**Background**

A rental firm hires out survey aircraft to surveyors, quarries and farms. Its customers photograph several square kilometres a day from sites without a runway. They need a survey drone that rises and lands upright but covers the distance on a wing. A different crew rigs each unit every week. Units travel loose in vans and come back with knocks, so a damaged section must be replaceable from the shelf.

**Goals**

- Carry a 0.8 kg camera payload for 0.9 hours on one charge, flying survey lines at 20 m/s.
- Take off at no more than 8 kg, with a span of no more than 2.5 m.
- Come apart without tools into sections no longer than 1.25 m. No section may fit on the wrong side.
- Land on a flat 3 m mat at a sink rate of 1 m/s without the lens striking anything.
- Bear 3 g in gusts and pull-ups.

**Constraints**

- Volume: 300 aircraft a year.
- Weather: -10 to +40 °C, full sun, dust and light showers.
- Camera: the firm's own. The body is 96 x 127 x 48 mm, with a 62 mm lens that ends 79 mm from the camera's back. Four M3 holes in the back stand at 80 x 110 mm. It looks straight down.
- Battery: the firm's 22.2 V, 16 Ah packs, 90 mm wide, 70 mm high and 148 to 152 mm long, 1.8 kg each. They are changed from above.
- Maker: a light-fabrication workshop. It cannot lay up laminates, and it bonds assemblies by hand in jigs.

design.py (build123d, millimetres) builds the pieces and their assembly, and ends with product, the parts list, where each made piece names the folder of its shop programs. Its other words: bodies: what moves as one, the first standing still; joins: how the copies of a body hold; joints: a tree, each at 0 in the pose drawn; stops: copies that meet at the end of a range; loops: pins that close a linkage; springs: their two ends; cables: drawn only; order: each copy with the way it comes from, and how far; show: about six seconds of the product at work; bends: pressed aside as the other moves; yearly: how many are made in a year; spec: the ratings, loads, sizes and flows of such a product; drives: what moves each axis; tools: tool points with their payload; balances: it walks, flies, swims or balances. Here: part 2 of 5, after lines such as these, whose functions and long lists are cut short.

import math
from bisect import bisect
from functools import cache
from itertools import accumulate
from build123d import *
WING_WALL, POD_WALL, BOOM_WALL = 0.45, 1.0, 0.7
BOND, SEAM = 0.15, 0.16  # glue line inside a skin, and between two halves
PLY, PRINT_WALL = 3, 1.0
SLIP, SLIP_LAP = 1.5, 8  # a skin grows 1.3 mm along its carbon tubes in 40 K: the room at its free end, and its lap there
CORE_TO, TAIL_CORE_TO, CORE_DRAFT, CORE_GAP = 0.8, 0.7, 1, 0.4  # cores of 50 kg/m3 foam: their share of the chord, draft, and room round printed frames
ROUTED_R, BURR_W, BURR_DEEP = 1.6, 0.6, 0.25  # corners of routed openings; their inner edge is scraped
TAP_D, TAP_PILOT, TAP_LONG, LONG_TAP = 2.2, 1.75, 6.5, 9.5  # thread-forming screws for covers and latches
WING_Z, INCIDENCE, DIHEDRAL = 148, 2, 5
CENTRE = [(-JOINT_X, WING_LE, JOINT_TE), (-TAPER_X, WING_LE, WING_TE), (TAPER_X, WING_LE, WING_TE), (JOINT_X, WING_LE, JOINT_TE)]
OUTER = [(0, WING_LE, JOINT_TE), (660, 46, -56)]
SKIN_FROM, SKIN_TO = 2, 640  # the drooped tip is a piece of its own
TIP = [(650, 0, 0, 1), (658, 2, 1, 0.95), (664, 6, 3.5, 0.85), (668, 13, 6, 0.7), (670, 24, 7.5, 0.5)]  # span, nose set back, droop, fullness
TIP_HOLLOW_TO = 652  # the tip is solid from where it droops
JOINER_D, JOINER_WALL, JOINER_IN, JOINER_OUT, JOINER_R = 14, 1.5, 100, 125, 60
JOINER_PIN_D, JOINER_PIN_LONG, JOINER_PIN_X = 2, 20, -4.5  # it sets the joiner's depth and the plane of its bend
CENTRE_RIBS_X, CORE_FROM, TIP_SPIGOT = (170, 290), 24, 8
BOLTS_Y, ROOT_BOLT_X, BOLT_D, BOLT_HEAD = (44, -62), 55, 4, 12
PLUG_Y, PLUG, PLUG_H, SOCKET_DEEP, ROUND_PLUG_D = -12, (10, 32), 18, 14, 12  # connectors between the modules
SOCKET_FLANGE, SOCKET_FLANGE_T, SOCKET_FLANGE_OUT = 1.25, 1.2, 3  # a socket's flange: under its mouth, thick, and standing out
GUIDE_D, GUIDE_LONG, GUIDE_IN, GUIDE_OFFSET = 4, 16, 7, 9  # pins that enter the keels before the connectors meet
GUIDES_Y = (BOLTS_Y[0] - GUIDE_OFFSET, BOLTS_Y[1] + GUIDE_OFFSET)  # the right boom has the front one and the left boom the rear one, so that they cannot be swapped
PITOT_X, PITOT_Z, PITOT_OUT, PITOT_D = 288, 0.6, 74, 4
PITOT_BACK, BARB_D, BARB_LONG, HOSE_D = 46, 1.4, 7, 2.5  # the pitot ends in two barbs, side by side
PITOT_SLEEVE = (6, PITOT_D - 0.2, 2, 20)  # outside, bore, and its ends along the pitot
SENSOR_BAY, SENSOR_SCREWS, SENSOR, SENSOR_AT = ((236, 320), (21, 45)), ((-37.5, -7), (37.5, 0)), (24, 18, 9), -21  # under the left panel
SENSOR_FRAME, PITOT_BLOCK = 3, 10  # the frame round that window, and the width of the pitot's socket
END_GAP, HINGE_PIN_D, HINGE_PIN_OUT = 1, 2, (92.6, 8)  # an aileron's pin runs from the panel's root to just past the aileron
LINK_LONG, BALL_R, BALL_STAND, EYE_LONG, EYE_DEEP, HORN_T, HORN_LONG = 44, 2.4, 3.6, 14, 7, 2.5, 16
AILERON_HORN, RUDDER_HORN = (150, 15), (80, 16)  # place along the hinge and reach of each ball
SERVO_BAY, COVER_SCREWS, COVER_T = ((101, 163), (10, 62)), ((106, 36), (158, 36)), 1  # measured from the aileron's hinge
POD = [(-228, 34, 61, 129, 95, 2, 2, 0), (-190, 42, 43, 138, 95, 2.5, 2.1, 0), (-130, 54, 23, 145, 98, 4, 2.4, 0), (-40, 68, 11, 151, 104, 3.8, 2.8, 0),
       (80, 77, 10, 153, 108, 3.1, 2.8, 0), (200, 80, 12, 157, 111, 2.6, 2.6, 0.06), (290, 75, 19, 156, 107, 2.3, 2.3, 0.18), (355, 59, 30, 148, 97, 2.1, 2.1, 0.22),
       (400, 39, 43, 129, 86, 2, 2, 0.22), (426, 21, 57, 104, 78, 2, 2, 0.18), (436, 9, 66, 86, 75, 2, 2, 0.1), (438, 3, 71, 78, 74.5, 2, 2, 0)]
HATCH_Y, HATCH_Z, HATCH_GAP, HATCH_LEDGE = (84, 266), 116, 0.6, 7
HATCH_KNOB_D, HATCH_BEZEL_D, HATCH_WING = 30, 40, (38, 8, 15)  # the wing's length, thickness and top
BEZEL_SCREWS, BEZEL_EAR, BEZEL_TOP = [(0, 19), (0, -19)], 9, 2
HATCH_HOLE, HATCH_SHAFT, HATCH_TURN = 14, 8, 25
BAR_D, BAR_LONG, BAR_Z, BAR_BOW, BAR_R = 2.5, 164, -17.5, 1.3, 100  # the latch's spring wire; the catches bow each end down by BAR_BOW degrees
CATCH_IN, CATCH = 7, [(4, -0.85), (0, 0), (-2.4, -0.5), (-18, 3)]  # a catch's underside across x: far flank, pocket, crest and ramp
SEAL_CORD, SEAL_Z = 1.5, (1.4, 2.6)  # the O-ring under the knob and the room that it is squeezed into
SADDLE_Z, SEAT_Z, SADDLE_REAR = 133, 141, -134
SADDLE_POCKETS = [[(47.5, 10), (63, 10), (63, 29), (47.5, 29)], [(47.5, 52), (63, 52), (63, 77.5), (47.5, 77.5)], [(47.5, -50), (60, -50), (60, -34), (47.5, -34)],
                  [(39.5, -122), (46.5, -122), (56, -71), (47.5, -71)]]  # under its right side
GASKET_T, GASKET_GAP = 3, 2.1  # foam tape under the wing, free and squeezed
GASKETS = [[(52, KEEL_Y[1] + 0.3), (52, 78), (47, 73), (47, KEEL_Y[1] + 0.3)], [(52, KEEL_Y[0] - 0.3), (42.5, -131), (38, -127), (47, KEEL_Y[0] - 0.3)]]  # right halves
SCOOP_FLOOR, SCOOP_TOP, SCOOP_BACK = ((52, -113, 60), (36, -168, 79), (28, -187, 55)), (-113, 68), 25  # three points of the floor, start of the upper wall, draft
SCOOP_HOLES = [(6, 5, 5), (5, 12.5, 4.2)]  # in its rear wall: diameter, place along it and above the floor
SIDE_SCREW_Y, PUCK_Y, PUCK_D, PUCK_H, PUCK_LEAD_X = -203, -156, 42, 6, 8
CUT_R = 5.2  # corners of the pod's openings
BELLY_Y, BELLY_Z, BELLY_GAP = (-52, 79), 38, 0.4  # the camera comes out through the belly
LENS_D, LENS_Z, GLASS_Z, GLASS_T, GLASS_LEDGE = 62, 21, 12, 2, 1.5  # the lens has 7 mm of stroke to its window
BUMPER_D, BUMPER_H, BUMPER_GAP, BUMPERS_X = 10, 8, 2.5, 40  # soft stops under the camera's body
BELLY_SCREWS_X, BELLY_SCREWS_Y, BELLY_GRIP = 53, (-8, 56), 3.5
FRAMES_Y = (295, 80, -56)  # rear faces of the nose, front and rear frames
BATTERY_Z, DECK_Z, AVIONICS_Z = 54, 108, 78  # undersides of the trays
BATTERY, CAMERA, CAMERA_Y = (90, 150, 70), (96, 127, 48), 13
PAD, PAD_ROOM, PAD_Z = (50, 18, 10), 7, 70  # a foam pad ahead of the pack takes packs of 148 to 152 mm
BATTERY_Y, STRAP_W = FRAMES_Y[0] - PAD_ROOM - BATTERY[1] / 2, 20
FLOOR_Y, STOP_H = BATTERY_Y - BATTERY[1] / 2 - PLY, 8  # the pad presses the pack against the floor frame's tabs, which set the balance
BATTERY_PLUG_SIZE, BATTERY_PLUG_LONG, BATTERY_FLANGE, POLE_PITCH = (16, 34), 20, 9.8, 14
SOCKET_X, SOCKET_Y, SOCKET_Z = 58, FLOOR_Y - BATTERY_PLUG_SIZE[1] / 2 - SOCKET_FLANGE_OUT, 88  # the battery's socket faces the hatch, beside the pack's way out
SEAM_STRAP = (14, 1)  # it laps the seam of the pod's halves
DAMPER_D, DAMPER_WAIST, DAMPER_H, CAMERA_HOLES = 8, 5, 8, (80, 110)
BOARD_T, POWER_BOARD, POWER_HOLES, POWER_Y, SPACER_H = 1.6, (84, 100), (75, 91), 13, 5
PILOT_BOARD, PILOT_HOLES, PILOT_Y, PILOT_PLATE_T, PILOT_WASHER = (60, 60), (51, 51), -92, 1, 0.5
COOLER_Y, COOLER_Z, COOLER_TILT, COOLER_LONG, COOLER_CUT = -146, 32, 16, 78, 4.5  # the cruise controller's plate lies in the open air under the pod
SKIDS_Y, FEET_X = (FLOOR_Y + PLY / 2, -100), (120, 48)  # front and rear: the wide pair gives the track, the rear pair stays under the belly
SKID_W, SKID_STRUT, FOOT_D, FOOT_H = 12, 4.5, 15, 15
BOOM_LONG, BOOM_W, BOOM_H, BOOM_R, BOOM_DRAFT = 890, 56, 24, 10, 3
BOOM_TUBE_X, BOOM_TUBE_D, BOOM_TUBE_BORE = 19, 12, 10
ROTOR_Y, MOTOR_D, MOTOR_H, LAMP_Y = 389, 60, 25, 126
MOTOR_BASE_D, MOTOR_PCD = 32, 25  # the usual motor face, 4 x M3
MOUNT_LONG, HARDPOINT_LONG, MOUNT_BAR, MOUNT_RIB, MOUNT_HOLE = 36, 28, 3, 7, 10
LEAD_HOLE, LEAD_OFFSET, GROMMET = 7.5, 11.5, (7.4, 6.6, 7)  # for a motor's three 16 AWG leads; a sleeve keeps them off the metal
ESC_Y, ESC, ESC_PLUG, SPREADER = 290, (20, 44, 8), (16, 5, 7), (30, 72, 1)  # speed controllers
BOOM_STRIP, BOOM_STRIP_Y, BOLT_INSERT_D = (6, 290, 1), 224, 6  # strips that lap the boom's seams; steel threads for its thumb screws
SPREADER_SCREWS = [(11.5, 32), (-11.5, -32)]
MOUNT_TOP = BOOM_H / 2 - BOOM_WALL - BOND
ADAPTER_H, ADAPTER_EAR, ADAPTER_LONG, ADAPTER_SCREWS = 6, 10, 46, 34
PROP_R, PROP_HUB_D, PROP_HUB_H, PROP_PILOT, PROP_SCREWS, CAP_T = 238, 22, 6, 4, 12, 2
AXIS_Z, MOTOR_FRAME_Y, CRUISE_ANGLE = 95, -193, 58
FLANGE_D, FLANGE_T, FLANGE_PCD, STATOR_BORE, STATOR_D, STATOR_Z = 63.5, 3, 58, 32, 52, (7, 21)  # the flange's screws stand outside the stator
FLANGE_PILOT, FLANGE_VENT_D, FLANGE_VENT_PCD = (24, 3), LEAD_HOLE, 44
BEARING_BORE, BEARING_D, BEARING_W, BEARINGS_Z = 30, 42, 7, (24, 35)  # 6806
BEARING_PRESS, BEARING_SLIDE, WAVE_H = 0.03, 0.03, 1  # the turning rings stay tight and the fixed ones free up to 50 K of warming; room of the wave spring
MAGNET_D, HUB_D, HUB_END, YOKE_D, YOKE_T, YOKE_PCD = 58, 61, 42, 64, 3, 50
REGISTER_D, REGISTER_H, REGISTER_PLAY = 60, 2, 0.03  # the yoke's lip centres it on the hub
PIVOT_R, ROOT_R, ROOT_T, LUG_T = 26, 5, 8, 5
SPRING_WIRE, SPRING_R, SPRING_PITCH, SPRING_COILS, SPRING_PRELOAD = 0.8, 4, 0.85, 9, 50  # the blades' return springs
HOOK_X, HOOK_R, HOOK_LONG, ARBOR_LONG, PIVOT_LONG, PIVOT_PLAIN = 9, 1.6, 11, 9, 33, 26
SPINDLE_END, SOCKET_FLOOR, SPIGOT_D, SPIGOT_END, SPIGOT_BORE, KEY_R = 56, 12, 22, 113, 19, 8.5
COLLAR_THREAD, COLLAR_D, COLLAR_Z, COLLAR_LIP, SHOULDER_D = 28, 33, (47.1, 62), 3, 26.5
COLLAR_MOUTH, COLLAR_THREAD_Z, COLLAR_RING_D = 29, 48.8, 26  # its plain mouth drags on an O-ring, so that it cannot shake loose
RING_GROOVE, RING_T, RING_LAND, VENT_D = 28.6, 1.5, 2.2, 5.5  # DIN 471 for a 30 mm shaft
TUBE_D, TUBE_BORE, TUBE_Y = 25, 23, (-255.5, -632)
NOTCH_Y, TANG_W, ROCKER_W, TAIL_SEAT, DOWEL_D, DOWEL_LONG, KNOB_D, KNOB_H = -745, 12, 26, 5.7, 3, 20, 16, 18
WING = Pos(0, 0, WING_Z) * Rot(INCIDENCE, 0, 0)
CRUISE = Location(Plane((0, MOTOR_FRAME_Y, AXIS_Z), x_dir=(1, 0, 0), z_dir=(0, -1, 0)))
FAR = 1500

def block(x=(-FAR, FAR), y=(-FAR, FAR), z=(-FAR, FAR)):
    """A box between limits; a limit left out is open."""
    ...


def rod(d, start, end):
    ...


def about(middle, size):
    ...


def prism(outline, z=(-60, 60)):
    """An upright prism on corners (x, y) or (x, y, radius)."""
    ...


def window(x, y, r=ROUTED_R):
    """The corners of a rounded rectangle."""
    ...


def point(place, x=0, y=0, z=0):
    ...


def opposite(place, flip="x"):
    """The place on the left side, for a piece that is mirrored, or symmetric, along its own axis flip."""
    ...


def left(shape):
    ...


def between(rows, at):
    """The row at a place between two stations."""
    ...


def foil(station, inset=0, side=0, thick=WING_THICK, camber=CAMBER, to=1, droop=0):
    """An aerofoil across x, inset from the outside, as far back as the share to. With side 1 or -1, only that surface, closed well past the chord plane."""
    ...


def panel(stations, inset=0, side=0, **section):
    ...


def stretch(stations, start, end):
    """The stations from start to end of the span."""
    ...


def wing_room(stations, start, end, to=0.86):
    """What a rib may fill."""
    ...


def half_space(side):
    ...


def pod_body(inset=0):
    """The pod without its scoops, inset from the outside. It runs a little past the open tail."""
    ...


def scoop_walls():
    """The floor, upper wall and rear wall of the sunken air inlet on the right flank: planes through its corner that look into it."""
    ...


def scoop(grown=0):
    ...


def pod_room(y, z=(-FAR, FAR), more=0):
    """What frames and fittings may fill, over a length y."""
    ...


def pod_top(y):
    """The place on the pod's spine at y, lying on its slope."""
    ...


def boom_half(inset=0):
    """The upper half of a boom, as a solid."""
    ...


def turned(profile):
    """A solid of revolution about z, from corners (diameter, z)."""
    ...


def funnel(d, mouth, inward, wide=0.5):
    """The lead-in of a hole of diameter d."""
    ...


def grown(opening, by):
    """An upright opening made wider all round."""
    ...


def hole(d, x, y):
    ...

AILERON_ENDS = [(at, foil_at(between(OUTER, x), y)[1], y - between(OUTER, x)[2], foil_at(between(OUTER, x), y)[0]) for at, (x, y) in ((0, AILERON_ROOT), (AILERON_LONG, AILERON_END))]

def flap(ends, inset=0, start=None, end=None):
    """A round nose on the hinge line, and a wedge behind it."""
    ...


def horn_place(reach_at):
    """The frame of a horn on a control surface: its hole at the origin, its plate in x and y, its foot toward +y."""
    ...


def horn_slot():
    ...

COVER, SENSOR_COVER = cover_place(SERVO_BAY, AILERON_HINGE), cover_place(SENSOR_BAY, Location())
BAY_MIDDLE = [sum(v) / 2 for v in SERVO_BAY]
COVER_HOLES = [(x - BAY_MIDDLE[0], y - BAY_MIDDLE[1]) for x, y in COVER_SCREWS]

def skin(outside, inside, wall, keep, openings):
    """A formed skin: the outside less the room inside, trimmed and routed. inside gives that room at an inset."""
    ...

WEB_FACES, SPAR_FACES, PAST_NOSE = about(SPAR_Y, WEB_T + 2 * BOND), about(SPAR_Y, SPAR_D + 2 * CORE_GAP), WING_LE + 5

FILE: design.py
def control_surface(ends, horn_at, pin_way):
    """Hollow, open at both ends behind the hinge, with a block for the horn. Its pin is pushed right through, along x or against it, and each block after the first has a lead-in."""
    long = ends[1][0]
    blocks = [(-2, 14), (long - 14, long + 2), about(horn_at[0] - BALL_STAND - HORN_T / 2, 7)]
    solid = [block(x, y) for x, y in zip(blocks, ((-5, 20), (-5, 20), (-16, 3)))]
    with BuildPart() as surface:
        add(flap(ends))
        add(flap(ends, 0.9, -1, long + 1).cut(*solid), mode=Mode.SUBTRACT)
        add([horn_place(horn_at) * horn_slot(), rod(HINGE_PIN_D + 0.2, (-1, 0, 0), (long + 1, 0, 0))], mode=Mode.SUBTRACT)
        add([funnel(HINGE_PIN_D + 0.2, (x[pin_way < 0], 0, 0), (pin_way, 0, 0), 0.7) for x in blocks if 0 < x[pin_way < 0] < long], mode=Mode.SUBTRACT)
        add([block(x) for x in ((-5, 0.01), (long - 0.01, long + 5))], mode=Mode.SUBTRACT)
        add([rod(5, (a, 0, 0), (b, 0, 0)) - rod(HINGE_PIN_D + 0.2, (a, 0, 0), (b, 0, 0)) for a, b in ((0.2 - END_GAP, 1), (long - 1, long + END_GAP - 0.2))])
    return surface.part


@cache
def make_right_aileron():
    return control_surface(AILERON_ENDS, AILERON_HORN, 1)


def make_left_aileron():
    return left(make_right_aileron())


def make_servo_cover():
    (x0, x1), (y0, y1) = SERVO_BAY
    with BuildPart() as cover:
        with BuildSketch():
            RectangleRounded(x1 - x0 - 1, y1 - y0 - 1, 3)
            with Locations(*COVER_HOLES):
                Circle(TAP_D / 2 + 0.1, mode=Mode.SUBTRACT)
            with Locations((AILERON_HORN[0] - BALL_STAND - HORN_T / 2 - BAY_MIDDLE[0], LINK_LONG - BAY_MIDDLE[1])):
                SlotOverall(24, HORN_T + 2.5, rotation=90, mode=Mode.SUBTRACT)
        extrude(amount=COVER_T / 2, both=True)
    return cover.part


@cache
def make_right_wing_tip():
    sections = [foil((x, between(OUTER, x)[1] - back, between(OUTER, x)[2], full), droop=droop) for x, back, droop, full in [(SKIN_TO + SEAM, 0, 0, 1), *TIP]]
    with BuildPart() as tip:
        add(Solid.make_loft(sections))
        add(wing_room(OUTER, SKIN_TO - TIP_SPIGOT, SKIN_TO + 2, 0.8))
        add(panel(stretch(OUTER, SKIN_TO - TIP_SPIGOT - 1, TIP_HOLLOW_TO), WING_WALL + BOND + PRINT_WALL, to=0.75), mode=Mode.SUBTRACT)
    return tip.part


def make_left_wing_tip():
    return left(make_right_wing_tip())


def make_pitot_mount():
    """The pitot's socket, which opens into the window of the sensor. The pitot goes in from the nose with both hoses on it, and its sleeve plugs the bore down to a shoulder."""
    (x0, x1), (y0, y1) = SENSOR_BAY
    bore, nose = PITOT_SLEEVE[0] - 0.1, between(OUTER, PITOT_X)[1] - 5
    along_pitot = lambda y: rod(bore, (PITOT_X, y, PITOT_Z), (PITOT_X, PAST_NOSE, PITOT_Z))
    with BuildPart() as mount:
        add(SENSOR_COVER * block(about(0, x1 - x0 + 2 * SENSOR_FRAME), about(0, y1 - y0 + 2 * SENSOR_FRAME), (-5, 2)))
        add([block(about(PITOT_X, PITOT_BLOCK), (PITOT_BACK, nose)), *(SENSOR_COVER * rod(6, (x, y, 0), (x, y, 7)) for x, y in SENSOR_SCREWS)])
        add(wing_room(OUTER, x0 - 5, x1 + 5) & block(y=(WEB_FACES[1] + CORE_GAP, FAR)), mode=Mode.INTERSECT)
        add(SENSOR_COVER * block(about(0, x1 - x0 - 0.2), about(0, y1 - y0 - 0.2), (-5, COVER_T / 2)), mode=Mode.SUBTRACT)
        add([SENSOR_COVER * prism(window(about(0, x1 - x0 - 16), about(0, y1 - y0 - 3))), *(SENSOR_COVER * hole(TAP_PILOT, x, y) for x, y in SENSOR_SCREWS)], mode=Mode.SUBTRACT)
        add([along_pitot(PITOT_BACK + PITOT_SLEEVE[2]), along_pitot(y1 - 3) & block(z=about(PITOT_Z, PITOT_D + 0.4))], mode=Mode.SUBTRACT)
        add(funnel(bore, (PITOT_X, nose, PITOT_Z), (0, -1, 0), 0.3), mode=Mode.SUBTRACT)
    return left(mount.part)


def make_sensor_cover():
    """The airspeed sensor comes out with it."""
    (x0, x1), (y0, y1) = SENSOR_BAY
    with BuildPart() as cover:
        with BuildSketch():
            RectangleRounded(x1 - x0 - 1, y1 - y0 - 1, 3)
            with Locations(*SENSOR_SCREWS):
                Circle(TAP_D / 2 + 0.1, mode=Mode.SUBTRACT)
        extrude(amount=COVER_T / 2, both=True)
    return cover.part


def make_wing_joiner():
    """Bent to the dihedral; bonded into the centre spar and pinned through its neutral axis, a sliding fit in the outer one."""
    with BuildPart() as joiner:
        with BuildLine() as path:
            FilletPolyline((-JOINER_IN, 0, 0), (0, 0, 0), (JOINER_OUT * math.cos(math.radians(DIHEDRAL)), 0, JOINER_OUT * math.sin(math.radians(DIHEDRAL))), radius=JOINER_R)
        with BuildSketch(Plane.YZ.offset(-JOINER_IN)):
            Circle(JOINER_D / 2)
            Circle(JOINER_D / 2 - JOINER_WALL, mode=Mode.SUBTRACT)
        sweep(path=path.line)
        add(rod(JOINER_PIN_D + 0.1, (JOINER_PIN_X, -JOINER_D, 0), (JOINER_PIN_X, JOINER_D, 0)), mode=Mode.SUBTRACT)
    return joiner.part


def make_horn():
    with BuildPart() as horn:
        with BuildSketch():
            Polygon((-13, HORN_LONG), (-13, HORN_LONG - 6), (-2.1, -2.1), (2.9, 0.8), (-2, HORN_LONG - 5), (-2, HORN_LONG), align=None)
            Circle(3)
            Circle(1, mode=Mode.SUBTRACT)  # tapped M2
        extrude(amount=HORN_T / 2, both=True)
    return horn.part


# ---------------------------------------------------------------- booms and lift rotors

MOTOR_HOLES = [(MOTOR_PCD / 2 * math.cos(math.radians(a)), MOTOR_PCD / 2 * math.sin(math.radians(a))) for a in (45, 135, 225, 315)]
LEAD_HOLES = [(0, LEAD_OFFSET), (0, -LEAD_OFFSET)]
ESC_PORTS = [Location(Plane((0, s * ESC[1] / 2, ESC[2] / 2), x_dir=(0, 0, 1), z_dir=(0, s, 0))) for s in (1, -1)]


def boom_openings(side):
    if side > 0:
        return [*(("motor window", hole(MOTOR_BASE_D + 2 * SLIP, 0, s * ROTOR_Y)) for s in (1, -1)), *(("thumb screw hole", hole(BOLT_INSERT_D + 0.5, 0, y)) for y in BOLTS_Y),
                *(("guide pin hole", hole(GUIDE_D + 0.5, 0, y)) for y in GUIDES_Y),
                ("socket window", prism(window(about(0, PLUG[0] + 1.4), about(PLUG_Y, PLUG[1] + 1.4)))), ("lamp hole", hole(3.4, 0, LAMP_Y))]
    return [*(("controller window", prism(window(about(0, SPREADER[0] + 0.6), about(s * ESC_Y, SPREADER[1] + 0.6), 3.3))) for s in (1, -1)),
            *(("motor screw hole", hole(5.5 + 2 * SLIP, x, s * ROTOR_Y + y)) for s in (1, -1) for x, y in MOTOR_HOLES)]


def boom_tubes(play):
    return [rod(BOOM_TUBE_D + play, (s * BOOM_TUBE_X, -ROTOR_Y, 0), (s * BOOM_TUBE_X, ROTOR_Y, 0)) for s in (1, -1)]


def boom_form(side, inset=0):
    return boom_half(inset) if side > 0 else boom_half(inset).mirror(Plane.XY)


def boom_shell(side):
    return skin(boom_form(side), lambda inset: boom_form(side, inset), BOOM_WALL, half_space(side), boom_openings(side))


def make_boom_upper_shell():
    return boom_shell(1)


def make_boom_lower_shell():
    return boom_shell(-1)


def make_boom_strip():
    with BuildPart() as strip:
        Box(*BOOM_STRIP)
    return strip.part


def bridge_section():
    """The extrusion that spans both boom tubes; motor mounts and hardpoints are cut from it."""
    ring = BOOM_TUBE_D / 2 + 1.3
    with BuildSketch() as section:
        Polygon((-BOOM_TUBE_X - 5, 5), (-BOOM_TUBE_X, 2), (-13, MOUNT_TOP - MOUNT_BAR), (13, MOUNT_TOP - MOUNT_BAR), (BOOM_TUBE_X, 2), (BOOM_TUBE_X + 5, 5), (17, MOUNT_TOP), (-17, MOUNT_TOP), align=None)
        with Locations((0, MOUNT_TOP)):
            RectangleRounded(9, MOUNT_RIB, 1, align=(Align.CENTER, Align.MAX))
        with Locations((BOOM_TUBE_X, 0), (-BOOM_TUBE_X, 0)):
            Circle(ring)
            Circle(BOOM_TUBE_D / 2 + 0.1, mode=Mode.SUBTRACT)
    return section.sketch


def make_motor_mount():
    """Its top face takes the motor's base: 4 x M3 on a 25 mm circle."""
    with BuildPart() as mount:
        extrude(Plane.XZ * bridge_section(), amount=MOUNT_LONG / 2, both=True)
        with Locations(*MOTOR_HOLES):
            Hole(1.7, 20)
        Hole(MOUNT_HOLE / 2, 20)
        with Locations(*LEAD_HOLES):
            Hole(LEAD_HOLE / 2, 20)
    return mount.part


def make_boom_hardpoint():
    with BuildPart() as hardpoint_block:
        extrude(Plane.XZ * bridge_section(), amount=HARDPOINT_LONG / 2, both=True)
        Hole(BOLT_INSERT_D / 2, 20)  # tapped M6
        with Locations((0, -GUIDE_OFFSET)):
            Hole((GUIDE_D - DOWEL_PRESS) / 2, 20)
    return hardpoint_block.part


def make_heat_spreader():
    """It is the cover of its window too, in the open air, and the controller comes out with it."""
    with BuildPart() as plate:
        with BuildSketch():
            RectangleRounded(*SPREADER[:2], 3)
            with Locations(*SPREADER_SCREWS):
                Circle(TAP_D / 2 + 0.1, mode=Mode.SUBTRACT)
        extrude(amount=SPREADER[2])
    return plate.part


def make_controller_frame():
    """Bonded behind the boom's window; its two cradles slide under the tubes. z = 0 is the boom's underside."""
    wide, long, seat = SPREADER
    with BuildPart() as frame:
        add(prism(window(about(0, wide + 5), about(0, long + 6), 4), (BOOM_WALL + BOND, seat + 1.2)))
        add(prism(window(about(0, wide + 0.6), about(0, long + 0.6), 3.3), (0, seat)), mode=Mode.SUBTRACT)
        add([rod(5.5, (x, y, seat), (x, y, TAP_LONG + 0.8)) for x, y in SPREADER_SCREWS])
        add([block((s * (ESC[0] / 2 + 2), s * (wide / 2 + 2.5)), about(0, 6), (seat, BOOM_H / 2 - 2)) for s in (1, -1)])
        add([Pos(0, 0, BOOM_H / 2) * tube for tube in boom_tubes(0.3)], mode=Mode.SUBTRACT)
        add([prism(window(about(0, ESC[0] + 2), about(0, ESC[1] + 2 * ESC_PLUG[1] + 2), 2)), *(hole(TAP_PILOT, x, y) for x, y in SPREADER_SCREWS)], mode=Mode.SUBTRACT)
    return frame.part


def make_socket_seat():
    """It bridges both tubes under the flange of the boom's socket, so that the shell takes none of the plug's push."""
    top, long = BOOM_H / 2 - SOCKET_FLANGE - SOCKET_FLANGE_T - 0.1, PLUG[1] + 2 * SOCKET_FLANGE_OUT
    with BuildPart() as seat:
        add(block(about(0, 2 * BOOM_TUBE_X - 4), about(0, long), (2, top)))
        add([block(about(0, 2 * BOOM_TUBE_X - BOOM_TUBE_D), z=(0, top - 1.6)), block(about(0, PLUG[0] + 0.2), about(0, PLUG[1] + 0.2)), *boom_tubes(0.2)], mode=Mode.SUBTRACT)
    return seat.part


def adapter_outline():
    with BuildSketch() as outline:
        SlotOverall(ADAPTER_LONG, 18, rotation=90)
        Circle(15)
        fillet([v for v in outline.vertices() if abs(abs(v.X) - 9) < 0.01 and abs(v.Y) < 13], 3.5)
    return outline.sketch


@cache
def make_propeller_adapter():
    """Its ears stand each side of the propeller's hub. Hub face: 4 mm pilot, 2 x M3 at 12 mm."""
    with BuildPart() as adapter:
        extrude(adapter_outline(), amount=ADAPTER_EAR)
        add(block(y=about(0, PROP_HUB_D + 0.4), z=(ADAPTER_H, FAR)), mode=Mode.SUBTRACT)
        Hole(PROP_PILOT / 2 + 0.05, 20)
        with GridLocations(PROP_SCREWS, 0, 2, 1):
            Hole(1.5, 20)  # tapped M3
        with Locations((0, 0, ADAPTER_EAR)), GridLocations(0, ADAPTER_SCREWS, 1, 2):
            CounterBoreHole(1.7, 3, 3.5)
    return adapter.part


def make_propeller_cap():
    with BuildPart() as cap:
        with BuildSketch():
            Circle(PROP_HUB_D / 2 - 1)
            with GridLocations(PROP_SCREWS, 0, 2, 1):
                Circle(1.7, mode=Mode.SUBTRACT)
        extrude(amount=CAP_T)
    return cap.part


# ---------------------------------------------------------------- pod

SIDE_VIEW = Location(Plane((0, 0, 0), x_dir=(0, 1, 0), z_dir=(1, 0, 0)))  # outlines (y, z), drawn through along x
TOP_OPENING = [(HATCH_Y[1], 185), (SADDLE_REAR, 185), (SADDLE_REAR, SADDLE_Z, CUT_R), (HATCH_Y[0], SADDLE_Z), (HATCH_Y[0], HATCH_Z, ROUTED_R), (HATCH_Y[1], HATCH_Z, ROUTED_R)]
BELLY_OPENING = [(BELLY_Y[0], -20), (BELLY_Y[1], -20), (BELLY_Y[1], BELLY_Z, CUT_R), (BELLY_Y[0], BELLY_Z, CUT_R)]
BELLY_SCREWS = [(s * BELLY_SCREWS_X, y) for s in (1, -1) for y in BELLY_SCREWS_Y]
COOLER = Pos(0, COOLER_Y, COOLER_Z) * Rot(-COOLER_TILT, 0, 0)
COOLER_OPENING = [(*tuple(point(COOLER, 0, s * COOLER_LONG / 2, z))[1:], *r) for s, z, *r in ((-1, -45), (1, -45), (1, COOLER_CUT, CUT_R), (-1, COOLER_CUT, CUT_R))]
HATCH_MIDDLE, HATCH_HOLES = sum(HATCH_Y) / 2, [(HATCH_HOLE, (0, 0)), *((2.5, place) for place in BEZEL_SCREWS)]
BUMPERS, BUMPER_Z = [(s * BUMPERS_X, y) for s in (1, -1) for y in BELLY_SCREWS_Y], DECK_Z - DAMPER_H - CAMERA[2] - BUMPER_GAP - BUMPER_H
TABS_X, TAB_W = 22, 16
POD_INSIDE = POD_WALL + BOND


def through(outline, more=0):
    opening = prism(outline, (-120, 120))
    return SIDE_VIEW * (grown(opening, more) if more else opening)


@cache
def on_pod(origin, direction):
    """The place where a ray from inside leaves the pod, z along the normal."""
    spot, normal = max(pod_body().find_intersection_points(Axis(origin, direction)), key=lambda hit: hit[0].dot(Vector(direction)))
    return Location(Plane(spot, z_dir=normal))


def pod_holes(hand):
    """Drilled holes of a pod half: (diameter, place with z outward)."""
    (_, corner, foot), (floor, _, rear) = map(Vector, SCOOP_FLOOR), scoop_walls()
    down, up = (foot - corner).normalized(), (floor.z_dir - rear.z_dir * rear.z_dir.dot(floor.z_dir)).normalized()
    inlets = [(d, Location(Plane(corner + down * along + up * high, z_dir=rear.z_dir))) for d, along, high in SCOOP_HOLES]
    holes = [(3.2, on_pod((0, SIDE_SCREW_Y, AXIS_Z + 1), (1, 0, 0))), *inlets]
    return holes + [(6, on_pod((PUCK_LEAD_X, PUCK_Y, AXIS_Z), (0, 0, 1)))] if hand > 0 else [(d, opposite(place)) for d, place in holes]


@cache
def pod_half():
    with BuildPart() as half:
        add(pod_body() - scoop())
        add(pod_body(POD_WALL) - scoop(POD_WALL), mode=Mode.SUBTRACT)
        add(block(x=(SEAM / 2, FAR), y=(POD[0][0], FAR)), mode=Mode.INTERSECT)
        for outline in (TOP_OPENING, BELLY_OPENING, COOLER_OPENING):
            add(through(outline), mode=Mode.SUBTRACT)
            add(pod_body(POD_WALL - BURR_DEEP) & through(outline, BURR_W), mode=Mode.SUBTRACT)
    return half.part


def pod_shell(hand):
    with BuildPart() as shell:
        add(pod_half() if hand > 0 else left(pod_half()))
        add([place * rod(d, (0, 0, -3), (0, 0, 1.5)) for d, place in pod_holes(hand)], mode=Mode.SUBTRACT)
    return shell.part


def make_pod_right_half():
    return pod_shell(1)


def make_pod_left_half():
    return pod_shell(-1)


def hatch_latch():
    return Pos(0, HATCH_MIDDLE, round(pod_top(HATCH_MIDDLE).position.Z, 1))


def make_hatch():
    with BuildPart() as hatch:
        add(pod_body() & block(y=(HATCH_Y[0] + HATCH_GAP, HATCH_Y[1] - HATCH_GAP), z=(HATCH_Z + HATCH_GAP, FAR)))
        add(pod_body(POD_WALL), mode=Mode.SUBTRACT)
        add([hatch_latch() * rod(d, (x, y, -5), (x, y, 5)) for d, (x, y) in HATCH_HOLES], mode=Mode.SUBTRACT)
    return hatch.part

def make_hatch_rim():
    """A ledge all round the opening, with a catch for each end of the latch bar: it rides down the ramp, over the crest and into the pocket."""
    y0, y1 = HATCH_Y[0] + HATCH_LEDGE, HATCH_Y[1] - HATCH_LEDGE
    reach = y1 - CATCH_IN - HATCH_MIDDLE
    pocket_z = BAR_Z + BAR_D / 2 - reach * math.tan(math.radians(BAR_BOW))
    catch = Pos(0, 0, pocket_z) * Location(Plane.XZ) * prism([*CATCH, (CATCH[-1][0], 30), (CATCH[0][0], 30)], (-reach - CATCH_IN - 3, -reach))
    with BuildPart() as rim:
        add(pod_room((FRAMES_Y[1] + PLY + 0.1, HATCH_Y[1] + HATCH_LEDGE), (HATCH_Z - 4, FAR)))
        add(pod_body(POD_INSIDE + 1.8), mode=Mode.SUBTRACT)
        add(through(window((y0, y1), (HATCH_Z + HATCH_LEDGE, 200), 4)), mode=Mode.SUBTRACT)
        for turn in (0, 180):
            add(pod_body(POD_INSIDE + 0.3) & hatch_latch() * Rot(0, 0, turn) * catch)
    return rim.part


def sector(radii, angles, z):
    return Rot(0, 0, angles[0]) * Solid.revolve(Face(Wire.make_polygon([(radii[0], 0, z[0]), (radii[1], 0, z[0]), (radii[1], 0, z[1]), (radii[0], 0, z[1])])), angles[1] - angles[0], Axis.Z)


def make_latch_bezel():
    """The knob's bearing, with an ear for each screw. An arc slot stops the knob at shut and open."""
    with BuildPart() as bezel:
        add(turned([(0, -4), (HATCH_BEZEL_D + 3, -4), (HATCH_BEZEL_D - 1, BEZEL_TOP - 0.2), (HATCH_BEZEL_D - 5, 3.5), (0, 3.5)]))
        with BuildSketch(Plane.XY.offset(BEZEL_TOP)):
            SlotCenterPoint((0, 0), BEZEL_SCREWS[0], BEZEL_EAR)
        extrude(amount=-6)
        add(hatch_latch().inverse() * pod_body(-0.1), mode=Mode.SUBTRACT)
        add(rod(HATCH_HOLE - 0.3, (0, 0, -4), (0, 0, 1)))
        add(rod(HATCH_SHAFT + 2.6 * SEAL_CORD, (0, 0, SEAL_Z[0]), (0, 0, 5)), mode=Mode.SUBTRACT)
        add([rod(HATCH_SHAFT + 0.3, (0, 0, -5), (0, 0, 5)), rod(HATCH_KNOB_D + 0.8, (0, 0, 2), (0, 0, 5)), sector((9.5, 13.5), (-8.3, HATCH_TURN + 8.3), (0.8, 3))], mode=Mode.SUBTRACT)
        add([cut for x, y in BEZEL_SCREWS for cut in (hole(TAP_D + 0.2, x, y), rod(2 * TAP_D + 0.4, (x, y, BEZEL_TOP), (x, y, 5)))], mode=Mode.SUBTRACT)
    return bezel.part


def make_latch_plate():
    """It backs the hatch under the bezel, and takes both screws."""
    with BuildPart() as plate:
        with BuildSketch():
            SlotOverall(2 * BEZEL_SCREWS[0][1] + BEZEL_EAR, HATCH_HOLE + 6, rotation=90)
        extrude(amount=-3.5)
        add([rod(5.5, (x, y, 0), (x, y, BEZEL_TOP - LONG_TAP - 0.5)) for x, y in BEZEL_SCREWS])
        add(hatch_latch().inverse() * pod_body(POD_WALL + 0.1), mode=Mode.INTERSECT)
        add([hole(HATCH_HOLE, 0, 0), *(hole(TAP_PILOT, x, y) for x, y in BEZEL_SCREWS)], mode=Mode.SUBTRACT)
    return plate.part


def make_latch_knob():
    """Its upright wing gives finger and thumb 10 mm of flank, 15 mm from the axis."""
    long, thick, top = HATCH_WING
    with BuildPart() as knob:
        with BuildSketch(Plane.XY.offset(4.2)):
            SlotOverall(long, thick)
            Circle(thick / 2 + 1)
        extrude(amount=top - 4.2)
        chamfer(knob.edges().group_by(Axis.Z)[-1], 1)
        add(turned([(0, -4.1), (HATCH_SHAFT, -4.1), (HATCH_SHAFT, SEAL_Z[1]), (HATCH_KNOB_D, SEAL_Z[1]), (HATCH_KNOB_D, 3.8), (HATCH_KNOB_D - 6, 5), (0, 5)]))
        add([sector((10, 13), (-8, 8), (1.1, 3)), block(about(0, 5.6), about(0, 5.6), (-7, -4))])
        add([rod(3.3, (0, 0, -8), (0, 0, top)), rod(6, (0, 0, 4.5), (0, 0, top))], mode=Mode.SUBTRACT)
    return knob.part


def make_latch_hub():
    """It takes the knob's square and holds the bar."""
    with BuildPart() as hub:
        add(rod(HATCH_HOLE - 1, (0, 0, BAR_Z - 4.5), (0, 0, -4.1)))
        add([block(about(0, 5.8), about(0, 5.8), (-7.2, 0)), rod(4, (0, 0, -14), (0, 0, -7)), rod(BAR_D + 0.25, (0, -10, BAR_Z - 0.05), (0, 10, BAR_Z - 0.05))], mode=Mode.SUBTRACT)
    return hub.part


def make_latch_bar():
    """A straight spring wire, drawn as its catches bow it: it holds the hatch down with 9 N, and needs 0.37 N m at the knob to leave the pockets, 12 N from each finger."""
    drop = BAR_LONG / 2 * math.tan(math.radians(BAR_BOW))
    with BuildPart() as bar:
        with BuildLine() as path:
            FilletPolyline((0, -BAR_LONG / 2, BAR_Z - drop), (0, 0, BAR_Z), (0, BAR_LONG / 2, BAR_Z - drop), radius=BAR_R)
        with BuildSketch(Plane((0, -BAR_LONG / 2, BAR_Z - drop), z_dir=(0, BAR_LONG / 2, drop))):
            Circle(BAR_D / 2)
        sweep(path=path.line)
    return bar.part


def gasket_plan(half):
    """The upright prism of a strip that runs from one keel's end round the opening to the other's."""
    return prism([*half[:2], *((-x, y) for x, y in (half[1], half[0], half[3], half[2])), *half[2:]], (SEAT_Z - 2, SEAT_Z + 8))


def under_wing(by):
    """All that lies over the wing's underside, when this is lowered by so much."""
    return Pos(0, 0, -by) * WING * panel(stretch(CENTRE, -70, 70), side=-1)


def gasket(half):
    with BuildPart() as tape:
        add(gasket_plan(half) & under_wing(GASKET_GAP))
        add(under_wing(GASKET_GAP - GASKET_T), mode=Mode.SUBTRACT)
    return tape.part


def make_wing_saddle():
    """It fills the opening under the wing, and holds four inserts, two guide pins and two power sockets. The keels and two gaskets close it all round against rain."""
    front, top = FRAMES_Y[1] + PLY, SADDLE_Z + BOND
    plan = (pod_body() & block(y=(SADDLE_REAR + BOND, front), z=(top, FAR))).faces().filter_by(Plane.XY).sort_by(Axis.Z)[0]
    with BuildPart() as saddle:
        add(Solid.extrude(plan, (0, 0, SEAT_Z - top)) & through(TOP_OPENING, -BOND))
        add(pod_room((FRAMES_Y[2] + PLY + 0.3, FRAMES_Y[1] - 0.3), (SADDLE_Z - 6, top + 0.5)) - block(about(0, 2 * ROOT_BOLT_X + 17)))
        add([rod(13, (s * ROOT_BOLT_X, y, top), (s * ROOT_BOLT_X, y, SEAT_Z)) for s in (1, -1) for y in BOLTS_Y])
        for half in GASKETS:
            add(grown(gasket_plan(half), 0.4) - under_wing(GASKET_GAP))
            add(grown(gasket_plan(half), 0.2) & under_wing(GASKET_GAP), mode=Mode.SUBTRACT)
        add(prism([(-36, -126, 6), (36, -126, 6), (45, -70, 30), (45, 72, 2), (-45, 72, 2), (-45, -70, 30)], (100, 150)) - block(y=about(FRAMES_Y[2] + PLY / 2, 6)), mode=Mode.SUBTRACT)
        add([prism([(s * x, y, 2) for x, y in pocket], (SADDLE_Z - 1, SEAT_Z - 2.5)) for pocket in SADDLE_POCKETS for s in (1, -1)], mode=Mode.SUBTRACT)
        for x in (ROOT_BOLT_X, -ROOT_BOLT_X):
            add([*(rod(5, (x, y, top + 1), (x, y, 150)) for y in BOLTS_Y), rod(GUIDE_D + 0.1, (x, GUIDES_Y[0], SEAT_Z - GUIDE_IN), (x, GUIDES_Y[0], 150))], mode=Mode.SUBTRACT)
            add([block(about(x, PLUG[0] + 0.2), about(PLUG_Y, PLUG[1] + 0.2)), block(about(x, PLUG[0] + 6.4), about(PLUG_Y, PLUG[1] + 6.4), (100, SEAT_Z - SOCKET_FLANGE))], mode=Mode.SUBTRACT)
    return saddle.part


FRAME_FLAT = Plane.XZ  # a plywood frame's x and y are the aircraft's x and z


def frame_outline(y, top):
    """The pod's inside at the narrower face of a frame, up to top."""
    faces = pod_room((y, y + PLY), (0, top)).faces().filter_by(Plane.XZ)
    face = min(faces, key=lambda f: f.area)
    return FRAME_FLAT.to_local_coords(Pos(0, -face.center().Y, 0) * face)


def pod_frame(y, top, trays_z, windows, leads=(), stops=False):
    outline = frame_outline(y, top)
    with BuildPart() as frame:
        with BuildSketch():
            add(outline)
            if y > FRAMES_Y[1]:
                with Locations((0, outline.bounding_box().min.Y)):
                    Rectangle(SEAM_STRAP[0] + 0.4, 2 * SEAM_STRAP[1] + 1.2, mode=Mode.SUBTRACT)
            if stops:
                with Locations((TABS_X, top), (-TABS_X, top)):
                    RectangleRounded(TAB_W, 2 * (PLY + STOP_H), 2)
            with Locations(*((s * TABS_X, z + PLY / 2) for z in trays_z for s in (1, -1))):
                Rectangle(TAB_W + 0.2, PLY + 0.2, mode=Mode.SUBTRACT)
            for z, wide, high in windows:
                with Locations((0, z)):
                    RectangleRounded(wide, high, min(12, high / 2 - 1), mode=Mode.SUBTRACT)
            for x, z, wide, high in leads:
                with Locations((x, z)):
                    RectangleRounded(wide, high, 4, mode=Mode.SUBTRACT)
        extrude(amount=-PLY)
    return frame.part


def make_nose_frame():
    return pod_frame(FRAMES_Y[0], HATCH_Z - HATCH_LEDGE - 1, [BATTERY_Z], [(PAD_Z + PAD[1] / 2 + 13, 84, 20), (38, 40, 16)])


def make_floor_frame():
    """It stands over the front skid and carries the battery tray; its tabs rise through the tray as the pack's rear stop."""
    return pod_frame(FLOOR_Y, BATTERY_Z, [], [(35, 76, 18)], stops=True)


def make_seam_strap():
    """It laps both halves along the keel, round the nose and back to the hatch rim."""
    wide, thick = SEAM_STRAP
    with BuildPart() as strap:
        add(pod_body(POD_INSIDE) & block(about(0, wide), (FRAMES_Y[1] + PLY + 0.2, FAR)))
        add([pod_body(POD_INSIDE + thick), block(y=(-FAR, HATCH_Y[1] + HATCH_LEDGE + 0.2), z=(AXIS_Z, FAR))], mode=Mode.SUBTRACT)
    return strap.part


def make_front_frame():
    """The four leads of the battery's socket pass through a slot in the corner of its window."""
    return pod_frame(FRAMES_Y[1], SADDLE_Z + BOND, [BATTERY_Z, DECK_Z], [(121, 80, 12), (82, 120, 38), (33, 76, 28)], [(SOCKET_X - 0.5, 62, 13, 28)])


def make_socket_bracket():
    """It stands on the floor frame, against the front frame and the right flank. The battery's socket slides in sideways, and the groove traps its flange."""
    (wide, long), ends = BATTERY_PLUG_SIZE, (FRAMES_Y[1] + PLY + 0.1, FLOOR_Y + PLY)
    groove = about(SOCKET_Z - BATTERY_FLANGE - SOCKET_FLANGE_T / 2, SOCKET_FLANGE_T + 0.3)
    shelf, mouth, back = (groove[0] - 2, groove[1] + 2), SOCKET_X - wide / 2, SOCKET_X + wide / 2 + 0.1
    with BuildPart() as bracket:
        add(block((mouth, FAR), ends, (shelf[0] - 10, shelf[1] + 10)) - pod_body(POD_INSIDE + 1.5))
        add([block((mouth, FAR), ends, shelf), block((mouth, FAR), (FLOOR_Y, ends[1]), (BATTERY_Z + 0.1, shelf[1]))])
        add(pod_room(ends), mode=Mode.INTERSECT)
        add([block((0, back), about(SOCKET_Y, long + 0.2)), block((0, back + SOCKET_FLANGE_OUT), about(SOCKET_Y, long + 2 * SOCKET_FLANGE_OUT + 0.3), groove)], mode=Mode.SUBTRACT)
        add(block((0, back), (0, SOCKET_Y - long / 2 - 2 * SOCKET_FLANGE_OUT)), mode=Mode.SUBTRACT)
    return bracket.part


def make_rear_frame():
    return pod_frame(FRAMES_Y[2], SADDLE_Z + BOND, [AVIONICS_Z, DECK_Z], [(121, 80, 12), (95, 104, 16), (49, 80, 44)])


def tray(outline, tabs, holes=(), windows=(), slots=()):
    """tabs, slots: (x, y) of each one's middle. windows: (x, y, wide, long)."""
    with BuildPart() as plate:
        with BuildSketch():
            Polygon(*outline, align=None)
            with Locations(*tabs):
                Rectangle(TAB_W, PLY)
            for place in slots:
                with Locations(place):
                    Rectangle(TAB_W + 0.2, PLY + 0.2, mode=Mode.SUBTRACT)
            for place in holes:
                with Locations(place):
                    Circle(1.7, mode=Mode.SUBTRACT)
            for x, y, wide, long in windows:
                with Locations((x, y)):
                    RectangleRounded(wide, long, min(wide, 20) / 4, mode=Mode.SUBTRACT)
        extrude(amount=PLY)
    return plate.part


def corners(size, y):
    return [(sx * size[0] / 2, y + sy * size[1] / 2) for sx in (1, -1) for sy in (1, -1)]


def tabs_in(*frames_y):
    return [(s * TABS_X, y + PLY / 2) for y in frames_y for s in (1, -1)]


def make_battery_tray():
    y0, y1, half = FRAMES_Y[1] + PLY, FRAMES_Y[0], BATTERY[0] / 2 + 2
    notches = [(s * (half + 3), BATTERY_Y, 10, STRAP_W + 6) for s in (1, -1)]
    return tray([(-half, y0), (half, y0), (half, y1), (-half, y1)], tabs_in(*FRAMES_Y[:2]), windows=notches + [(x, BATTERY_Y + dy, 26, 44) for x in (20, -20) for dy in (44, -40)] + [(0, (y0 + FLOOR_Y) / 2, 70, 36)], slots=tabs_in(FLOOR_Y))


def make_camera_deck():
    y0, y1, half = FRAMES_Y[2] + PLY, FRAMES_Y[1], 52
    return tray([(-half, y0), (half, y0), (half, y1), (-half, y1)], tabs_in(*FRAMES_Y[1:]), corners(CAMERA_HOLES, CAMERA_Y) + corners(POWER_HOLES, POWER_Y), [(0, CAMERA_Y, 64, 72)])


def make_avionics_tray():
    y0, y1 = MOTOR_FRAME_Y + 6, FRAMES_Y[2]
    return tray([(-22, y0), (22, y0), (50, y1), (-50, y1)], [*tabs_in(y1), (0, y0 - PLY / 2)], corners(PILOT_HOLES, PILOT_Y), [(s * 31, PILOT_Y, 12, 32) for s in (1, -1)])


def polar(pcd, angles):
    return [(pcd / 2 * math.cos(math.radians(a)), pcd / 2 * math.sin(math.radians(a))) for a in angles]


FLANGE_HOLES, FLANGE_VENTS, YOKE_HOLES = polar(FLANGE_PCD, range(0, 360, 60)), polar(FLANGE_VENT_PCD, range(15, 360, 30)), polar(YOKE_PCD, (45, 135, 225, 315))
PHASE_VENTS = FLANGE_VENTS[8:10]  # the two lowest
YOKE_VENTS = polar(YOKE_PCD, [a + 22.5 * k for a in (90, 270) for k in (-1, 0, 1)])
HUB_VENTS = YOKE_VENTS + [(y, x) for x, y in YOKE_VENTS]


def make_motor_frame():
    """It centres the spindle by its pilot, and the flange bears on six inserts, each with a rib to the rim; cooling air and the motor's leads pass through its web."""
    ribs = [CRUISE * Rot(0, 0, a) * block(y=about(0, wide)) for a, wide in ((0, 9), (60, 3), (120, 3))]
    with BuildPart() as frame:
        add(pod_room((SIDE_SCREW_Y - 4, MOTOR_FRAME_Y + 6)) - scoop(POD_INSIDE + 0.3) - left(scoop(POD_INSIDE + 0.3)))
        add(pod_room((SIDE_SCREW_Y - 6, MOTOR_FRAME_Y), more=1.6).cut(*ribs), mode=Mode.SUBTRACT)
        add([CRUISE * rod(FLANGE_D + 1, (0, 0, 0), (0, 0, 20)), CRUISE * hole(FLANGE_PILOT[0] + 0.2, 0, 0), CRUISE * funnel(FLANGE_PILOT[0] + 0.2, (0, 0, 0), (0, 0, -1))], mode=Mode.SUBTRACT)
        add([CRUISE * rod(d, (x, y, -6.5), (x, y, 0.5)) for d, places in ((4, FLANGE_HOLES), (FLANGE_VENT_D, FLANGE_VENTS)) for x, y in places], mode=Mode.SUBTRACT)
        add(block(about(0, TAB_W + 0.2), (MOTOR_FRAME_Y + 2.8, 0), about(AVIONICS_Z + PLY / 2, PLY + 0.2)), mode=Mode.SUBTRACT)
        add([pod_holes(hand)[0][1] * rod(2.3, (0, 0, 0), (0, 0, -TAP_LONG - 3)) for hand in (1, -1)], mode=Mode.SUBTRACT)
    return frame.part


def make_cooler_seat():
    """It fills the rear opening in the belly and takes the cruise controller's plate; its rib stands over the rear skid."""
    wide, long, seat = SPREADER
    rib = about(SKIDS_Y[1], 3)
    with BuildPart() as part:
        add(pod_room((MOTOR_FRAME_Y + 6.2, rib[1])) & COOLER * block(z=(-FAR, COOLER_CUT + 2)))
        add((pod_body() + COOLER * prism(window(about(0, wide + 3), about(0, long + 3), 4.5), (0, 10))) & through(COOLER_OPENING, -BELLY_GAP))
        add(pod_room(rib, (0, AVIONICS_Z - 8)) - Location(FRAME_FLAT) * prism([(-44, 90), (-44, 60), (-26, 34, 20), (26, 34, 20), (44, 60), (44, 90)], (0, 200)))
        add([scoop(POD_INSIDE + 0.3), left(scoop(POD_INSIDE + 0.3))], mode=Mode.SUBTRACT)
        add([COOLER * rod(5.5, (x, y, seat), (x, y, TAP_LONG + 0.8)) for x, y in SPREADER_SCREWS])
        add(COOLER * prism(window(about(0, wide + 0.6), about(0, long + 0.6), 3.3), (-20, seat)), mode=Mode.SUBTRACT)
        add([COOLER * prism(window(about(0, ESC[0] + 2), about(0, ESC[1] + 2 * ESC_PLUG[1] + 2), 2)), *(COOLER * hole(TAP_PILOT, x, y) for x, y in SPREADER_SCREWS)], mode=Mode.SUBTRACT)
    return part.part


def make_belly_rim():
    """It stiffens the opening's edges and holds four inserts; the camera passes between its blocks."""
    y, z, clear = (BELLY_Y[0], FRAMES_Y[1] - BOND), (BELLY_Z, BELLY_Z + 8), CAMERA[0] + 2
    with BuildPart() as rim:
        add(pod_room(y, z))
        add(pod_body(POD_INSIDE + 2) & block(y=(-FAR, y[1] - 2)), mode=Mode.SUBTRACT)
        add([pod_room(about(at, 10), z) - block(about(0, clear)) for at in BELLY_SCREWS_Y])
        add([hole(4, *place) for place in BELLY_SCREWS], mode=Mode.SUBTRACT)
    return rim.part


def make_belly_cover():
    """It closes the belly and holds the camera's glass in a ring as low as the keel. Cooling air enters by four slots behind the glass.

    Beside each screw stands the seat of a bumper."""
    lens = lambda d, z0, z1: rod(d, (0, CAMERA_Y, z0), (0, CAMERA_Y, z1))
    posts = lambda d, z0, z1: [rod(d, (x, y, z0), (x, y, z1)) for x, y in BELLY_SCREWS]
    webs = [block((x - math.copysign(BUMPER_D / 2, x), math.copysign(BELLY_SCREWS_X, x)), about(y, 2), (0, BELLY_Z - 1)) for x, y in BUMPERS]
    ribs = [block(about(x, wide), about(y, long), (0, BUMPER_Z - 1)) for x, y in BUMPERS for wide, long in ((BUMPER_D, 2), (2, BUMPER_D))]
    floor = GLASS_Z - GLASS_LEDGE
    with BuildPart() as cover:
        add(pod_body() & through(BELLY_OPENING, -BELLY_GAP))
        add(pod_body(POD_WALL).cut(lens(LENS_D + 5, 0, GLASS_Z + 5), *posts(9, 0, BELLY_Z)), mode=Mode.SUBTRACT)
        add(Pos(0, CAMERA_Y, 0) * turned([(0, floor), (LENS_D + 2, floor), (LENS_D + 4.6, floor + 3), (LENS_D + 4.6, GLASS_Z + 4.5), (0, GLASS_Z + 4.5)]))
        add([pod_body(POD_WALL + BELLY_GAP) & post for post in posts(8.6, BELLY_Z - 1, BELLY_Z)])
        add([pod_body(POD_WALL / 2) & web for web in webs + ribs])
        add([rod(BUMPER_D + 1, (x, y, BUMPER_Z - 2), (x, y, BUMPER_Z)) for x, y in BUMPERS])
        add([lens(LENS_D - 6, 0, 30), lens(LENS_D + 0.3, GLASS_Z, 30), *posts(3.4, 0, 50), *posts(6.2, 0, BELLY_Z - BELLY_GRIP)], mode=Mode.SUBTRACT)
        add([prism(window(about(x, 4), (BELLY_Y[0] + 5, BELLY_Y[0] + 29), 1.9)) for x in (-18, -6, 6, 18)], mode=Mode.SUBTRACT)
    return cover.part


def skid(y, feet_x):
    """A strap round the belly, under a frame, with a trussed arm to each foot. The front strap is the bump stop when the feet have given 8 mm."""
    end, pad, slope = feet_x + FOOT_D / 2, FOOT_H + 8, 0.55
    across_pod = lambda outline, wide: Pos(0, y, 0) * Location(FRAME_FLAT) * prism(outline, about(0, wide))
    gable = lambda x, bottom, inside: [(-x, bottom), (x, bottom), (x, pad + (end - x) * slope - inside), (0, pad + end * slope - inside), (-x, pad + (end - x) * slope - inside)]
    with BuildPart() as arms:
        add(across_pod(gable(end, FOOT_H, 0), SKID_W))
        add(across_pod(gable(feet_x - 6, FOOT_H + 2.5, SKID_STRUT), SKID_W + 2) - pod_body(-2.3), mode=Mode.SUBTRACT)
        add(pod_body(-2.5) & block(about(0, 2 * feet_x), about(y, SKID_W), (0, FOOT_H + 2)))
        add([pod_body(-0.1), *(rod(5, (x, y, 0), (x, y, pad - 1)) for x in (feet_x, -feet_x))], mode=Mode.SUBTRACT)
    return arms.part


def make_front_skid():
    return skid(SKIDS_Y[0], FEET_X[0])


def make_rear_skid():
    return skid(SKIDS_Y[1], FEET_X[1])


def board(size, holes, thick=BOARD_T):
    with BuildPart() as bare:
        with BuildSketch():
            RectangleRounded(*size, 3)
            with GridLocations(*holes, 2, 2):
                Circle(1.6, mode=Mode.SUBTRACT)
        extrude(amount=thick)
    return bare.part


def make_power_board():
    return board(POWER_BOARD, POWER_HOLES)


def make_autopilot_board():
    return board(PILOT_BOARD, PILOT_HOLES)


def make_inertia_plate():
    """It brings the autopilot to 50 g, which its four soft dampers carry at 32 Hz: half of the rotors' lowest order."""
    return board(PILOT_BOARD, PILOT_HOLES, PILOT_PLATE_T)


# ---------------------------------------------------------------- cruise drive and tail coupling; profiles are (diameter, z)

RING_Z = BEARINGS_Z[1] + BEARING_W + WAVE_H
LAND_END, SEAT_D = RING_Z + RING_T + 0.1 + RING_LAND, BEARING_BORE - BEARING_SLIDE
SHOULDER_END = COLLAR_Z[1] - COLLAR_LIP
PIVOT_Z = HUB_END + YOKE_T + ROOT_R + 0.1
SPINDLE_OUTSIDE = [(COLLAR_THREAD - 1.4, SPINDLE_END), (COLLAR_THREAD, SPINDLE_END - 0.7), (COLLAR_THREAD, LAND_END), (SEAT_D - 0.6, LAND_END), (SEAT_D, LAND_END - 0.3),
                   (SEAT_D, BEARINGS_Z[0]), (STATOR_BORE - 0.05, BEARINGS_Z[0]), (STATOR_BORE - 0.05, STATOR_Z[0]), (STATOR_BORE + 2, STATOR_Z[0]), (STATOR_BORE + 2, FLANGE_T), (FLANGE_D, FLANGE_T), (FLANGE_D, 0)]
SPINDLE_PILOT = [(FLANGE_PILOT[0] - 1, -FLANGE_PILOT[1]), (FLANGE_PILOT[0], 0.5 - FLANGE_PILOT[1]), (FLANGE_PILOT[0], 0)]
SPINDLE_INSIDE = [(SPIGOT_D + 1, SPINDLE_END), (SPIGOT_D, SPINDLE_END - 0.5), (SPIGOT_D, SOCKET_FLOOR), (ROUND_PLUG_D + 0.2, SOCKET_FLOOR), (ROUND_PLUG_D + 0.2, -FLANGE_PILOT[1])]
SPINDLE_GROOVES = [(RING_GROOVE, RING_Z, RING_Z + RING_T + 0.1), (COLLAR_THREAD - 1.5, LAND_END, LAND_END + 2)]  # retaining ring; thread relief, which holds the O-ring
HUB_SKIRT = [(MAGNET_D + 0.7, STATOR_Z[0]), (MAGNET_D + 0.1, STATOR_Z[0] + 0.3), (MAGNET_D + 0.1, STATOR_Z[1]), (MAGNET_D - 2, STATOR_Z[1]), (MAGNET_D - 2, BEARINGS_Z[0] - 1.2), (BEARING_D - 2, BEARINGS_Z[0] - 1.2)]
HUB_SEAT = [(BEARING_D + 0.6, HUB_END), (BEARING_D - BEARING_PRESS, HUB_END - 0.3), (BEARING_D - BEARING_PRESS, BEARINGS_Z[0]), (BEARING_D - 2, BEARINGS_Z[0]), (BEARING_D - 2, BEARINGS_Z[0] - 1.2)]
HUB_STEP = [(REGISTER_D - REGISTER_PLAY - 0.6, HUB_END), (REGISTER_D - REGISTER_PLAY, HUB_END - 0.3), (REGISTER_D - REGISTER_PLAY, HUB_END - REGISTER_H - 0.3), (HUB_D, HUB_END - REGISTER_H - 0.3)]
SPIGOT_NOSE = [(SPIGOT_D - 1.05, SOCKET_FLOOR + 0.2), (SPIGOT_D - 0.05, SOCKET_FLOOR + 0.7), (SPIGOT_D - 0.05, SPINDLE_END), (SHOULDER_D, SPINDLE_END), (SHOULDER_D, SHOULDER_END)]
SPIGOT_TAIL = [(TUBE_BORE - 1.15, SPIGOT_END), (TUBE_BORE - 0.15, SPIGOT_END - 0.5), (TUBE_BORE - 0.15, SHOULDER_END), (SHOULDER_D, SHOULDER_END)]
SPIGOT_BORE_Z, KEY_DEEP, DOWEL_PRESS, FLANGE_HOLE = 40, 9.5, 0.02, 3.2
COLLAR_INSIDE = [(COLLAR_MOUTH + 0.6, COLLAR_Z[0]), (COLLAR_MOUTH, COLLAR_Z[0] + 0.4), (COLLAR_MOUTH, COLLAR_THREAD_Z), (COLLAR_THREAD, COLLAR_THREAD_Z), (COLLAR_THREAD, SHOULDER_END - 2),
                 (COLLAR_THREAD + 0.4, SHOULDER_END - 2), (COLLAR_THREAD + 0.4, SHOULDER_END), (TUBE_BORE + 0.2, SHOULDER_END), (TUBE_BORE + 0.2, COLLAR_Z[1])]
SPACER = (BEARING_D - 0.1, BEARING_D - 2, BEARINGS_Z[1] - BEARINGS_Z[0] - BEARING_W)
KNOB_THREAD, KNOB_WASHER = 17, 0.5
KNOB_OUTSIDE = [(BOLT_D - 1, -KNOB_THREAD), (BOLT_D, 0.5 - KNOB_THREAD), (BOLT_D, 0), (8, 0), (8, 2), (KNOB_D, 9), (KNOB_D, KNOB_H - 1), (KNOB_D - 2, KNOB_H)]


def drill_point(d):
    """Height of a 118 degree point."""
    return d / 2 / math.tan(math.radians(59))


def make_spindle():
    """The motor's fixed shaft and the tail's socket. Sliding seats for two 6806 bearings; M28 x 1 for the collar."""
    with BuildPart() as spindle:
        add(turned(SPINDLE_OUTSIDE + SPINDLE_PILOT[::-1] + SPINDLE_INSIDE[::-1]))
        add([turned([(d, z0), (40, z0), (40, z1), (d, z1)]) for d, z0, z1 in SPINDLE_GROOVES], mode=Mode.SUBTRACT)
        with Locations(*FLANGE_HOLES):
            Hole(FLANGE_HOLE / 2, 10)
        with Locations(*FLANGE_VENTS):
            Hole(FLANGE_VENT_D / 2, 10)
        add(rod(DOWEL_D - DOWEL_PRESS, (0, KEY_R, -FLANGE_PILOT[1] - 1), (0, KEY_R, SOCKET_FLOOR + 1)), mode=Mode.SUBTRACT)
    return spindle.part


def make_cruise_hub():
    with BuildPart() as hub:
        add(turned([*HUB_STEP, (HUB_D, STATOR_Z[0]), *HUB_SKIRT, *HUB_SEAT[-2::-1]]))
        add([rod(VENT_D, (x, y, STATOR_Z[1]), (x, y, HUB_END)) for x, y in HUB_VENTS], mode=Mode.SUBTRACT)
        add([rod(3, (x, y, STATOR_Z[1]), (x, y, HUB_END)) for x, y in YOKE_HOLES], mode=Mode.SUBTRACT)  # tapped M3
    return hub.part


def make_bearing_spacer():
    with BuildPart() as spacer:
        with BuildSketch():
            Circle(SPACER[0] / 2)
            Circle(SPACER[1] / 2, mode=Mode.SUBTRACT)
        extrude(amount=SPACER[2])
    return spacer.part


YOKE_LUG_Y, YOKE_H, YOKE_BORE = ROOT_T / 2 + 0.1 + LUG_T / 2, YOKE_T + 2 * ROOT_R, BEARING_D - 2
# A return spring, in its blade's frame: x along the folded blade, y along the pivot, z outward
FORK_HALF = YOKE_LUG_Y + LUG_T / 2
HOOK = Vector(HOOK_X, FORK_HALF + 0.7, ROOT_R + SPRING_WIRE / 2)
SPRING_LEG = math.sqrt(HOOK.X**2 + HOOK.Z**2 - SPRING_R**2)
SPRING_LEAVES = math.atan2(HOOK.Z, HOOK.X) - math.atan2(SPRING_LEG, SPRING_R)  # where the moving leg leaves the coil
SPRING_TURNS = SPRING_COILS + 0.25 + SPRING_LEAVES / math.tau
SPRING_START = (0.4 - ROOT_R - YOKE_T, HOOK.Y + SPRING_PITCH * SPRING_TURNS, -SPRING_R)
SPRING_HOLE, SPRING_HOLES = 1.2, [(s * (PIVOT_R - SPRING_R), -s * SPRING_START[1]) for s in (1, -1)]
